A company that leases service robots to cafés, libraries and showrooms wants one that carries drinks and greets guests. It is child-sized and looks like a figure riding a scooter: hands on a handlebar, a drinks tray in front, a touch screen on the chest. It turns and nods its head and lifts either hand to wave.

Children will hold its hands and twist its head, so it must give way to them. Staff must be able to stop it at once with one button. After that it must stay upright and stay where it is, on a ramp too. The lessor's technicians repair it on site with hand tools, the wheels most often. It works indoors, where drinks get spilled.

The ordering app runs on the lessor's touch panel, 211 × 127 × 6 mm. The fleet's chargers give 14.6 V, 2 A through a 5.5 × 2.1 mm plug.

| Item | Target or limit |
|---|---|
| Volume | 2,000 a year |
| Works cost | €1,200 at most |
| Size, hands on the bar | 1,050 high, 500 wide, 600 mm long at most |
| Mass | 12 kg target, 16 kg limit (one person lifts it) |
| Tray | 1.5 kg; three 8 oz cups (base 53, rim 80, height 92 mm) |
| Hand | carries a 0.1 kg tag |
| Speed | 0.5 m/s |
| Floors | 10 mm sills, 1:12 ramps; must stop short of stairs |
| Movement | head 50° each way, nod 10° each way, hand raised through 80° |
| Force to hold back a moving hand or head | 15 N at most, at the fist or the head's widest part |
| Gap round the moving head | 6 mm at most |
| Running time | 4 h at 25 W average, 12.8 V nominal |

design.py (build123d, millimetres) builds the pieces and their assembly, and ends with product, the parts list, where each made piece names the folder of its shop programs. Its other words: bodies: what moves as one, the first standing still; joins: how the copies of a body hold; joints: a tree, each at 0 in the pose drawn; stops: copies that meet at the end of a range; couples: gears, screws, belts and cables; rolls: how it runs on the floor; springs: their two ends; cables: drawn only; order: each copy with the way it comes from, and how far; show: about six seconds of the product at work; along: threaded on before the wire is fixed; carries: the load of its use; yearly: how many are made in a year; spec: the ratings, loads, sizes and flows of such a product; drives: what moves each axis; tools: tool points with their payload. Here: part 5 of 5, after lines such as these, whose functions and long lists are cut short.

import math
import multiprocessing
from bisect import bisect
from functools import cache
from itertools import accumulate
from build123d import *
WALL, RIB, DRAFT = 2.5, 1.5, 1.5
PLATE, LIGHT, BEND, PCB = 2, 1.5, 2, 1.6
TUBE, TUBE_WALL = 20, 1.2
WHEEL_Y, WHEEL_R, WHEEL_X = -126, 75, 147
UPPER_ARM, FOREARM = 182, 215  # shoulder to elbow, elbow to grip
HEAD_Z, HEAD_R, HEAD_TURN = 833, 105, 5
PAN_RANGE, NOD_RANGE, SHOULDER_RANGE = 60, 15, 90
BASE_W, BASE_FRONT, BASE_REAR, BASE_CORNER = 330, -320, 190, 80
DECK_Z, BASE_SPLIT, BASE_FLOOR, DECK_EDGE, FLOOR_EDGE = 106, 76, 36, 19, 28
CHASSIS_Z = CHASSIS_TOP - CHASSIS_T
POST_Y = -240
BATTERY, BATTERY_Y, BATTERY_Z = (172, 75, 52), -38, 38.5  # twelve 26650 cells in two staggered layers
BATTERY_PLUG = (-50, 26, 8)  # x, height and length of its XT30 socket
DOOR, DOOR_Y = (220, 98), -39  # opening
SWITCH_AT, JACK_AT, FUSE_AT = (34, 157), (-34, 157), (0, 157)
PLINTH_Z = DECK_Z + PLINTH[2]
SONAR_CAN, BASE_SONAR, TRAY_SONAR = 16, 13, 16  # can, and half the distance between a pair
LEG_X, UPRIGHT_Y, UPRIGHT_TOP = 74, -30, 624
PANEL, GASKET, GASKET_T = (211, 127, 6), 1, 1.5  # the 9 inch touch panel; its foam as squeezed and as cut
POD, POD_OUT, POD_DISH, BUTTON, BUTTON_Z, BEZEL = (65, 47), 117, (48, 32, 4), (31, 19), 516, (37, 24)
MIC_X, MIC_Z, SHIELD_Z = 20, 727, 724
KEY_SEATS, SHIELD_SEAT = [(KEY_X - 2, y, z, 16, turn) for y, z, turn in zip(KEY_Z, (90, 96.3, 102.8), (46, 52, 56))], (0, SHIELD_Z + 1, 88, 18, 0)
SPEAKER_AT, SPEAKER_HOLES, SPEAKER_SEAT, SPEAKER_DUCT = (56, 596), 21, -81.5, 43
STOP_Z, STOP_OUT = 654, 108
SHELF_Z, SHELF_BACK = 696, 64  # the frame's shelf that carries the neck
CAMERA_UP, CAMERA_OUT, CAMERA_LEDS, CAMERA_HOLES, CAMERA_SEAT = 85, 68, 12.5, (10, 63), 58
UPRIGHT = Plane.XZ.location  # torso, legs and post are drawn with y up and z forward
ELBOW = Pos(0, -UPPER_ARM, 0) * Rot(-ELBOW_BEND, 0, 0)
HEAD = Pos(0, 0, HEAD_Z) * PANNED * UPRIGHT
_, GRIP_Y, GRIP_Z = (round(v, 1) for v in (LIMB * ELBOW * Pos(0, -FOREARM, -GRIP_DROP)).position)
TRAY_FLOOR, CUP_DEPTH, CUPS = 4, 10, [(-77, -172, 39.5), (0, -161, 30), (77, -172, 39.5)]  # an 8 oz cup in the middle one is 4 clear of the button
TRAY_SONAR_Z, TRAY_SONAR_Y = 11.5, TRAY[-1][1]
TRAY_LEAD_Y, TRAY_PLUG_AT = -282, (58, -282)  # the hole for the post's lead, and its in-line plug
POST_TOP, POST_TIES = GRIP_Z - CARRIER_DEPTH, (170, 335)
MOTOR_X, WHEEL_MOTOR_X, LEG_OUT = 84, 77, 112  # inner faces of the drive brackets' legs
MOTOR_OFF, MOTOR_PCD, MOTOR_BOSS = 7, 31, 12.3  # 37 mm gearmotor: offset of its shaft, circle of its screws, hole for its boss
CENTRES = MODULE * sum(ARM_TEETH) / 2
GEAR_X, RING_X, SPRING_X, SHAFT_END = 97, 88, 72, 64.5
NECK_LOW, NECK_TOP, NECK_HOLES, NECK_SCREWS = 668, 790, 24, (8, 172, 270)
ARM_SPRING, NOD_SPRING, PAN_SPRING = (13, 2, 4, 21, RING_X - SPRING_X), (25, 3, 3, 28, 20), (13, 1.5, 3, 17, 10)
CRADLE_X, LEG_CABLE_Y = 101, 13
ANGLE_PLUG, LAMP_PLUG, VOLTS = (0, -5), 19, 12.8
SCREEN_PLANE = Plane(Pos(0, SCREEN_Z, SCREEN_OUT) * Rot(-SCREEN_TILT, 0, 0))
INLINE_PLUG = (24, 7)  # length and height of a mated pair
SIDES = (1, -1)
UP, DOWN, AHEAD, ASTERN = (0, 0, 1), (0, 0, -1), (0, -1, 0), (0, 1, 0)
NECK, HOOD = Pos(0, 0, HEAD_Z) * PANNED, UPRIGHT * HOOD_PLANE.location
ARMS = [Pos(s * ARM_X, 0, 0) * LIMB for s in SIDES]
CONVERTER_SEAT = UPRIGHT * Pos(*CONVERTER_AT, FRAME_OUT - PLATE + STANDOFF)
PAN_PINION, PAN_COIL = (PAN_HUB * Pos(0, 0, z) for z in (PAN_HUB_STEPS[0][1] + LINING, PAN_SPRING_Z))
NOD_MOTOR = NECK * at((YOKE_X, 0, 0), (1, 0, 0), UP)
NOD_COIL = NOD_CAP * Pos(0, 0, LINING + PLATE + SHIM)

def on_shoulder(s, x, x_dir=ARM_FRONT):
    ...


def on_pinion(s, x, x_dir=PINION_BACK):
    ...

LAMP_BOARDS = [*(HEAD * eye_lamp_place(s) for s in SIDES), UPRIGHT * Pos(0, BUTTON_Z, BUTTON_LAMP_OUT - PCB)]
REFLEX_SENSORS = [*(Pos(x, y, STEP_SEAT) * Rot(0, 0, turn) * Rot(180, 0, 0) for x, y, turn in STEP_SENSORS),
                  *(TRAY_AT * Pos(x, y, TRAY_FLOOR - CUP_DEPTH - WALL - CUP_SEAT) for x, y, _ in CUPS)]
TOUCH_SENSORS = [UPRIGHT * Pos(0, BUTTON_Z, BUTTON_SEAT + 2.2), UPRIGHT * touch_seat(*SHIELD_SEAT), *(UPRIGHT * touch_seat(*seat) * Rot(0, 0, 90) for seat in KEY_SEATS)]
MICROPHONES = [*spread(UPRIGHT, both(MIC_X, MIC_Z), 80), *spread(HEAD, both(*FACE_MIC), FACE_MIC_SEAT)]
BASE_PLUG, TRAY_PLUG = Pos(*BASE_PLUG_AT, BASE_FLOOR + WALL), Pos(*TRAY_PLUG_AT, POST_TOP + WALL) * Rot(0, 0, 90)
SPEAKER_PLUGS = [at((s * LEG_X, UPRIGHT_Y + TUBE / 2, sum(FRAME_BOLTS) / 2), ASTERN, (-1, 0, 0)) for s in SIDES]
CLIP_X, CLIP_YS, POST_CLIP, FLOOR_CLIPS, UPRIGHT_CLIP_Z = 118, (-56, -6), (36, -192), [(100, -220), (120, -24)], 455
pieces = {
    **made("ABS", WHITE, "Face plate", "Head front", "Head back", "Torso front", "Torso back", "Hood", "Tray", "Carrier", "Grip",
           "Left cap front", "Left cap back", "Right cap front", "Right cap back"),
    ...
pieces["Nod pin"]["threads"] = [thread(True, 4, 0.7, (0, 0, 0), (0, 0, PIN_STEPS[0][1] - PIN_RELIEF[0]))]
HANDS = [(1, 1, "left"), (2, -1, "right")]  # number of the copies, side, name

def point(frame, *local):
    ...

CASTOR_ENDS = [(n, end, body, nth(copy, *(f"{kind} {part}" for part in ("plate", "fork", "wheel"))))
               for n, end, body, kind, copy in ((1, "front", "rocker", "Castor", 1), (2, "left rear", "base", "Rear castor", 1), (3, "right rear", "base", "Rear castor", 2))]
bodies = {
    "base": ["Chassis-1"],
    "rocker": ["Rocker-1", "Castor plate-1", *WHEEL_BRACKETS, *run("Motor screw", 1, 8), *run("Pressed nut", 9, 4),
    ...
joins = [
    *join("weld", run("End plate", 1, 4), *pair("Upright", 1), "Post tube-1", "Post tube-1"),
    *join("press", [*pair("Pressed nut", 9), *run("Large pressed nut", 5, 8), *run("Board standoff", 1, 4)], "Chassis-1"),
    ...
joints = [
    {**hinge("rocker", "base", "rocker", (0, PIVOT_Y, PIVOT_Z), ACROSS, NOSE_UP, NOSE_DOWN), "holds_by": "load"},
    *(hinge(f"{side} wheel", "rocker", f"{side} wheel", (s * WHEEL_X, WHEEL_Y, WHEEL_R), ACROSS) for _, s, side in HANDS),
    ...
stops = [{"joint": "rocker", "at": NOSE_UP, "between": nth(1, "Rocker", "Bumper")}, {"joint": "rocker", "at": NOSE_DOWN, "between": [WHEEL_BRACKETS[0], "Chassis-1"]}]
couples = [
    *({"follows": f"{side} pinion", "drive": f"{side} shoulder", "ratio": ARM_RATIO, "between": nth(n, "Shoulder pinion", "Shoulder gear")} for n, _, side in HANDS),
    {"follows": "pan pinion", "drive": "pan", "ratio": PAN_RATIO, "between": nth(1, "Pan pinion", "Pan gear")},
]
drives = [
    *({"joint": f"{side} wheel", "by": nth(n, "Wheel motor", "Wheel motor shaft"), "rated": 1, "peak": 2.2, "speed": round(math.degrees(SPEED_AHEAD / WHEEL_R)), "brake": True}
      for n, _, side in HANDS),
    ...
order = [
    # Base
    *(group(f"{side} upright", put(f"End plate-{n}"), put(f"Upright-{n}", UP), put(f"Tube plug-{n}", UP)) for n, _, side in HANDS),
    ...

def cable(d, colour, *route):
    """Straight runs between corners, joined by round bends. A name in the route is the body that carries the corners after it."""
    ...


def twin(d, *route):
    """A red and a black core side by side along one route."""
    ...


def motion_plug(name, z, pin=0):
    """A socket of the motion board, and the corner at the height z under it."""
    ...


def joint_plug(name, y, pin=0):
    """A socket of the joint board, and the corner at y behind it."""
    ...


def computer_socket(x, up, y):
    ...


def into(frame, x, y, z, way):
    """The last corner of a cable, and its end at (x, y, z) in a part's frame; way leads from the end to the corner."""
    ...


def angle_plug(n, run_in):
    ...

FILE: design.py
def lamp_plug(n, end, run_in):
    return into(LAMP_BOARDS[n], 0, end * LAMP_PLUG, 0, (0, 0, -run_in))


def to_bottom_plug(s, k):
    """The k-th lead of one side, from behind the battery's opening to the plug in the bottom cover."""
    x, y, z = s * (13 - 2.8 * k), DOOR_Y + DOOR[1] / 2 + 3, FLOOR_RUN + 2.4 * k
    return (s * (FLOOR_CLIPS[1][0] + 2), y, z), (x, y, z), *into(BASE_PLUG, x, -INLINE_PLUG[0] / 2, 3.5, (0, -30, 0))


def past_the_wheel(s, k):
    """The k-th lead from the nose along the bottom cover's floor: through a clip, past a wheel's well, through a second clip."""
    (x0, y0), (x1, y1), (u, v) = *FLOOR_CLIPS, ((1.3, 0), (1.3, 2.4), (-1.2, 2.4))[k]
    lane = [(x0, y0 - 16), (x0, y0 + 14), (x1 + 2.5, y0 + 44), (x1 + 2.5, y1 + 12)]
    return *((s * (x + u), y, FLOOR_RUN + v) for x, y in lane), *to_bottom_plug(s, k)


def step_sensor(n, way):
    """The end of a lead on the edge of the n-th step sensor's board, and its first corner."""
    return into(REFLEX_SENSORS[n], way * 5.5, 2, SENSOR_EDGE, (way * 12, 0, 0))[::-1]


def from_tray_plug(k):
    """The k-th of the tray's four leads: a loop over the carrier's ribs lets the tray be lifted and unplugged."""
    (x, y), z = TRAY_PLUG_AT, GRIP_Z - 7.5 + 2.4 * (k % 2)
    across = y + 6 - 4 * k
    return *into(TRAY_PLUG, across - y, -8, INLINE_PLUG[1], (0, 0, z - POST_TOP - WALL - INLINE_PLUG[1]))[::-1], (x + 8, -258 - 3 * (k // 2), z), (-78 - 3 * (k // 2), -258 - 3 * (k // 2), z)


def up_the_neck(x, y, z):
    """From the height z through the neck sleeve."""
    return (x, y, z), "neck", (x, y, NECK_TOP + 12)


def battery_pin(s, y, up=0.0):
    """The battery's plus (-1) or minus (1) pin, and the corner at y behind it."""
    x, z, length = BATTERY_PLUG
    return [(x + s * 2.5, v, BATTERY_Z + z + up) for v in (BATTERY_Y + BATTERY[1] / 2 + length, y)]


def round_the_battery(s, out):
    """Under the chassis, through the two clips beside the battery."""
    x, front = s * (CLIP_X + out), BATTERY_Y - BATTERY[1] / 2 - 7.5 - out
    return (x, front, CHASSIS_RUN), (x, 26 + out, CHASSIS_RUN)


SWITCH_TABS, FUSE_TAB, SENSOR_EDGE = PLINTH_Z - 17.1, (FUSE_AT[0] + 5, FUSE_AT[1]), -PCB / 2
FLOOR_RUN, CHASSIS_RUN = BASE_FLOOR + WALL + 3.5, CHASSIS_Z - 5.3  # heights of the leads in their clips
# Rails
#   VBAT: 10 to 14.3 V from the battery, by the 10 A fuse and the main switch, to the motion board, where a suppressor diode clamps it.
#   Charging: 14.6 V, 2 A from the socket to the motion board, through a 3 A resettable fuse and a Schottky diode, and back to the 10 A fuse.
#     The diode keeps the socket dead and blocks a reversed charger; a charger that is plugged in holds the main relay off.
#   VSYS: 1.6 A behind a 3 A resettable fuse, by the trunk to the joint board and its converter.
#   +12V: 1.1 A, regulated by the converter, for computer and screen, and behind a 0.2 A resettable fuse for the lamps.
#   VM: VBAT through the main relay, 7.6 A at the drivers' limits. 3.2 A of it go up the trunk on two pins, behind a 3 A resettable fuse.
#   STOP: VSYS through a 0.2 A resettable fuse and the stop button, to the coils of the main relay and the two brake relays.
#   COIL: the return of all three coils, 0.11 A, from the joint board by the trunk. It is closed by the motion board's controller in series with a latch,
#     which VM holds on, the charger holds off, and only a new rising edge from the controller sets.
#   +5V: 0.25 A from a step-down module on the motion board and a linear regulator on the joint board,
#     for controllers, encoders, angle sensors, rangers, reflex sensors and the button's touch sensor.
# Loads
#   Wheel motors: a DRV8871 each (2.1 A) on the motion board; the Hall encoder and the holding brake (0.13 A, lifted by VM) share the motor's eight-core cable.
#   Shoulder (1.1 A), pan (0.32 A) and nod motors (0.64 A): a DRV8871 each on the joint board, by two cores; their angle boards by three cores to its analogue inputs.
#   Rangers, step sensors and cup sensors: inputs of the motion board, by one in-line plug in the bottom cover and one in the carrier.
#   Screen, camera, the chest's microphones, keys and shield: sockets of the computer; the speakers too, by an in-line plug behind each upright.
#     The face's microphones: the camera's board.
#   Lamps and the chest button's touch sensor: joint board; one eye's lamp board feeds the other, whose second plug stays free.
#   Both controllers read VM; the motion board's also reads the charger, and the joint board's STOP, which gives the battery's voltage too.
#   A plated mounting hole on each large board ties ground to the frame. There is no fan.
#   Stopping: the stop button, the charger, the controller or any loss of power drops all three relays. VM goes, and the brake relays' resting contacts short
#     the wheel and shoulder motors: the robot stops within 0.1 m, and arms sink slowly onto their grips. The holding brakes close, with 1.2 N m at each wheel
# A sheathed cable of three to twelve cores is drawn as one strand, and without its plugs
cables = [
    cable(2.4, "red", *battery_pin(-1, 26), (-12, 70, 62), (*FUSE_AT, 64), (*FUSE_AT, PLINTH_Z - 28)),
    cable(2.4, "red", (*FUSE_TAB, SWITCH_TABS - 9), *into(Pos(*SWITCH_AT, SWITCH_TABS), -3.5, 0, 0, (0, 0, -9))),
    cable(2.4, "red", *into(Pos(*SWITCH_AT, SWITCH_TABS), 3.5, 0, 0, (0, 0, 66 - SWITCH_TABS))[::-1], *motion_plug("battery", 66, 4)[::-1]),
    cable(2.4, "black", *battery_pin(1, 24), *motion_plug("battery", 63)[::-1]),
    cable(2.4, "red", (FUSE_AT[0], FUSE_AT[1] - 5, 84), (FUSE_AT[0], FUSE_AT[1] - 12, 84), (2, 96, 64), *motion_plug("battery", 64, -4)[::-1]),
    *twin(1.8, *into(Pos(*JACK_AT, PLINTH_Z), 0, 0, -13, (0, 0, -28))[::-1], *motion_plug("charge", 68)[::-1]),
    *(cable(4, "grey", "rocker", (s * 5.5, WHEEL_Y + 15.5, WHEEL_R - MOTOR_OFF), (s * 5.5, -88, WHEEL_R - MOTOR_OFF), "base", (s * 62, -85.2, CHASSIS_RUN), *round_the_battery(s, 2.2),
            (s * 92, 28.2, CHASSIS_RUN), (s * 70, 23, 65), *motion_plug(f"{side} motor", 64)[::-1]) for _, s, side in HANDS),
    # The bottom cover's lead is long enough for the cover to be lowered and unplugged
    cable(4.6, "grey", *motion_plug("bottom", 55), (18, 40, 53), (18, 76, 53), (-18, 90, 53), (-36, 124, 53), (-36, 156, 51), *into(BASE_PLUG, 0, INLINE_PLUG[0] / 2, 3.5, (0, 52, 0))),
    cable(2.4, "grey", (BASE_SONAR, BASE_FRONT + 12.5 + PCB, 70), (BASE_SONAR, -296, 70), (60, -280, 62), *past_the_wheel(1, 2)),
    *(cable(2.2, "grey", *step_sensor(n - 1, s), *past_the_wheel(s, 0)) for n, s, _ in HANDS),
    *(cable(2.2, "grey", *step_sensor(n + 1, s), (s * 108, -248, 47), *past_the_wheel(s, 1)) for n, s, _ in HANDS),
    *(cable(2.2, "grey", *step_sensor(n + 3, -s), *to_bottom_plug(s, 3)) for n, s, _ in HANDS),
    *(cable(2.2, "grey", *into(REFLEX_SENSORS[n + 5], 0, -17, SENSOR_EDGE, (0, -6, 0))[::-1], (s * 46, 166, FLOOR_RUN),
            *into(BASE_PLUG, s * 13, INLINE_PLUG[0] / 2, 3.5, (0, 26, 0))) for n, s, _ in HANDS),

    cable(4, "grey", *motion_plug("tray", 52), (60, 18, 50), (92, 23.8, CHASSIS_RUN), *round_the_battery(1, -2.2)[::-1],
          *((x, y, CHASSIS_RUN + 1.5) for x, y in ((15.5, -80.8), (15.5, -152), (POST_CLIP[0], -174))),  # over the brake, where the rising motor leaves room
          (POST_CLIP[0], POST_Y - 38, CHASSIS_RUN + 1.5), (0, POST_Y - 38, CHASSIS_RUN + 1.5), (0, POST_Y - 38, DECK_Z + 6), (8, POST_Y - 15.5, 130), (8, POST_Y - 15.5, 350),
          (0, TRAY_LEAD_Y, POST_TOP - 20), (0, TRAY_LEAD_Y, GRIP_Z - 8), *into(TRAY_PLUG, 0, INLINE_PLUG[0] / 2, 3.5, (0, 8, 0))),
    *(cable(2.2, "grey", *from_tray_plug(k), (-78 - 3 * (k // 2), -226 + 3 * k, GRIP_Z - 6), (x, -226 + 3 * k, GRIP_Z - 6), (x, -200, GRIP_Z - 7), *into(REFLEX_SENSORS[10 - k], *end))
      for k, (x, *end) in enumerate(((38, -5.5, -8, SENSOR_EDGE, (-30, 0, 0)), (6, 3, -17, SENSOR_EDGE, (0, -12, 0)), (-38, 5.5, -8, SENSOR_EDGE, (30, 0, 0))))),
    cable(2.2, "grey", *from_tray_plug(3), (-81, -286, GRIP_Z - 2), (0, -292, GRIP_Z + 8), (0, TRAY_SONAR_Y + 14.5 + PCB, GRIP_Z + 8)),
    cable(5, "black", *motion_plug("trunk", 60), (LEG_X, LEG_CABLE_Y, 60), (LEG_X, LEG_CABLE_Y, 152), (61, 6, 180), (61, 6, 380),
          *((LEG_X - TUBE / 2 - 5, UPRIGHT_Y, UPRIGHT_CLIP_Z + s * 25) for s in (-1, 1)), (30, 8, 515), *joint_plug("trunk", 8)[::-1]),
    cable(3.2, "black", *joint_plug("converter", -4), (16, -4, 514), (-30, -40, 512), (-42, -80, 512), *into(CONVERTER_SEAT, 0, -13, 8, (0, 0, 22))),
    cable(3.2, "black", *joint_plug("computer", -14), (4, -14, 524), (10, -74, 524), *computer_socket(10, -1, -74)[::-1]),
    # Every lead to the chest or the back hangs in a service loop: it reaches with 40 to spare while its shell stands off
    *twin(1.2, *joint_plug("button lamp", -16), (-16, -16, 518), (-16, -58, 518), (84, -58, 490), (84, -74, 490), *lamp_plug(2, -1, 20)),
    cable(2.2, "grey", *joint_plug("touch", -16), (-24, -16, 522), (-24, -52, 522), (-24, -52, 488), (-88, -52, 488), (-88, -70, 488), (-21.5, -70, 488), (-21.5, -70, BUTTON_Z),
          *into(TOUCH_SENSORS[0], -7.5, 0, -1.8, (-14, 0, 0))),
    cable(1.6, "grey", *computer_socket(-7, -1, -68), (-22, -70, 680), (-62, -64, 680), (-62, -50, 696), (-8, -50, 696), *into(TOUCH_SENSORS[1], 0, 2, -3, (0, 9, -24))),
    *(cable(1.6, "grey", *computer_socket(-13 + 2 * k, -1, -86 - 2 * k), *((x, -86 - 2 * k, up) for x, up in ((-40, 516), (-62, 530), (-62, 590))),
            (-112, -64 - 2 * k, y), (-112, 12 - z, y), point(sensor, 0, 2, -3)) for k, (sensor, (_, y, z, *_)) in enumerate(zip(TOUCH_SENSORS[2:], KEY_SEATS))),
    cable(3, "black", *computer_socket(10, 1, -72), (62, -72, 616), (62, -72, 520), (36, -85, 520), (36, -85, 623),
          *into(UPRIGHT * SCREEN_PLANE.location, 10, -28, -GASKET - PANEL[2] - 5, (0, 0, -12))),
    *(core for s in SIDES for core in twin(1, *computer_socket(s * 30, 1, -66), (s * 30, -64, 640), (s * 92, -62, 640), (s * 92, -58, 662), (s * MIC_X, -56, 662),
                                           *into(UPRIGHT, s * MIC_X, MIC_Z, 80, (0, 0, -24)))),
    *(core for s, plug in zip(SIDES, SPEAKER_PLUGS) for route in (
        (*computer_socket(s * 30, -1, -66), (s * 52, -66, 528), (s * 52, -10, 528), *into(plug, 0, -INLINE_PLUG[0] / 2, 3.5, (0, -8, 0))),
        (*into(plug, 0, INLINE_PLUG[0] / 2, 3.5, (0, 12, 0))[::-1], (s * 84, 4, 598), (s * 84, 4, 484), (s * 84, 30, 484), (s * 84, 30, SPEAKER_AT[1]),
         *into(UPRIGHT, s * SPEAKER_AT[0], SPEAKER_AT[1], SPEAKER_SEAT + 18, (0, 0, 20)))) for core in twin(1.2, *route)),
    *(cable(1.4, "blue", *joint_plug("stop", 24, s * 2.5), (s * 2.5 - 29, 24, 482), (s * 3, 58, 482), (s * 3, 66, STOP_Z), (s * 3, STOP_OUT - 30, STOP_Z)) for s in SIDES),
    *(core for _, s, side in HANDS for core in twin(1.4, *joint_plug(f"{side} shoulder", -8), (s * 16, 11, 620),
                                                    *into(on_pinion(s, MOTOR_X, DOWN), MOTOR_OFF, s * 11, -57, (0, 0, -11)))),
    *(cable(2.2, "grey", *joint_plug(f"{side} angle", 28), (s * 58, 28, 684), *angle_plug(n - 1, 16)) for n, s, side in HANDS),
    *twin(1.2, *joint_plug("pan", -4), *into(Pos(0, CENTRES, SHELF_Z - PLATE), 0, 0, -54, (0, 0, -24))),
    cable(2.2, "grey", *joint_plug("pan angle", 38), (44, 50, 640), (44, 74, 704), *angle_plug(2, 29)),
    *twin(1.2, *joint_plug("nod", -10), *up_the_neck(3, 3, 630), point(NECK, -8, 8, -20), point(NECK, -8, 8, 76), *into(NOD_MOTOR, 62, 0, -10.75, (14, 0, 0))),
    cable(2.2, "grey", *joint_plug("nod angle", 3), *up_the_neck(-3, 3, 606), point(NECK, -10, 28, -30), "head", point(NECK, -48, 28, -30), *angle_plug(3, 25)),
    *twin(1.2, *joint_plug("eyes", -3), *up_the_neck(-3, -3, 596), point(NECK, -12, -20, -16), "head", *lamp_plug(1, 1, 36)),
    *twin(1.2, "head", *lamp_plug(1, -1, 22)[::-1], *(point(HEAD, s * 47, -24, 49) for s in (-1, 1)), *lamp_plug(0, -1, 22)),
    *(core for n, s, _ in HANDS for core in twin(1, "head", *into(MICROPHONES[n + 1], 0, 0, 0, (0, 0, -8))[::-1], point(HEAD, s * 40, 58, 40),
                                                 *into(HEAD, s * 9, CAMERA_UP - 14, CAMERA_SEAT - PCB, (0, 0, -14)))),
    cable(3, "black", *computer_socket(-10, 1, -72), (-10, -72, 646), *up_the_neck(3, -3, 646), point(NECK, -3, -26, -24), "head", *into(HEAD, 0, CAMERA_UP - 12, CAMERA_SEAT - PCB, (0, 0, -22))),
]

TRAY_LOAD = 1.5  # kg
product = {
    "name": "Scooter-riding service robot with tray",
    "yearly": 2000,
    "pieces": pieces,
    "bodies": bodies,
    "joins": joins,
    "joints": joints,
    "stops": stops,
    "couples": couples,
    "drives": drives,
    # All five wheels stand on the floor: the rocker shares its load between the tyres and the front castor, about 2 to 1
    "rolls": {"along": list(AHEAD), "wheels": [*([f"{side} wheel", f"Tyre-{n}"] for n, _, side in HANDS), *([f"{end} castor", parts[-1]] for _, end, _, parts in CASTOR_ENDS)]},
    "springs": [{"copy": copy, "from": [body, point(seat)], "to": [body, point(seat, 0, 0, sizes[-1])]}
                for copy, body, seat, sizes in (*((f"Clutch spring-{n}", f"{side} arm", on_shoulder(s, SPRING_X), ARM_SPRING) for n, s, side in HANDS),
                                                ("Nod spring-1", "head", NOD_COIL, NOD_SPRING), ("Pan spring-1", "pan pinion", PAN_COIL, PAN_SPRING))],
    "tools": [{"on": "Tray-1", "at": [0, CUPS[0][1] - 30, GRIP_Z + TRAY_FLOOR], "payload_kg": TRAY_LOAD},
              *({"on": f"Fist back-{n}", "at": point(ARMS[n - 1] * ELBOW, 0, -FOREARM, 0), "payload_kg": 0.1} for n, *_ in HANDS)],  # the fists don't grasp: this is a token hung on one
    "carries": [{"on": ["Tray-1"], "newtons": 10 * TRAY_LOAD}],
    "cables": cables,
    "order": order,
    "show": [
        {"light": True, "move": {"roll": 450, "pan": -HEAD_TURN}, "seconds": 1.5},
        {"move": {"pan": 45, "nod": -NOD_RANGE, "left shoulder": 80}, "seconds": 1.8},
        {"move": {"pan": -45, "nod": 10, "left shoulder": 10, "right shoulder": 80}, "seconds": 1.8},
        {"move": {"roll": 250, "pan": 0, "nod": 0, "left shoulder": 0, "right shoulder": 0}, "seconds": 1.8},
    ],
    "spec": {"grams": 12000, "volts": VOLTS, "watts": 25, "run_hours": 4},
}
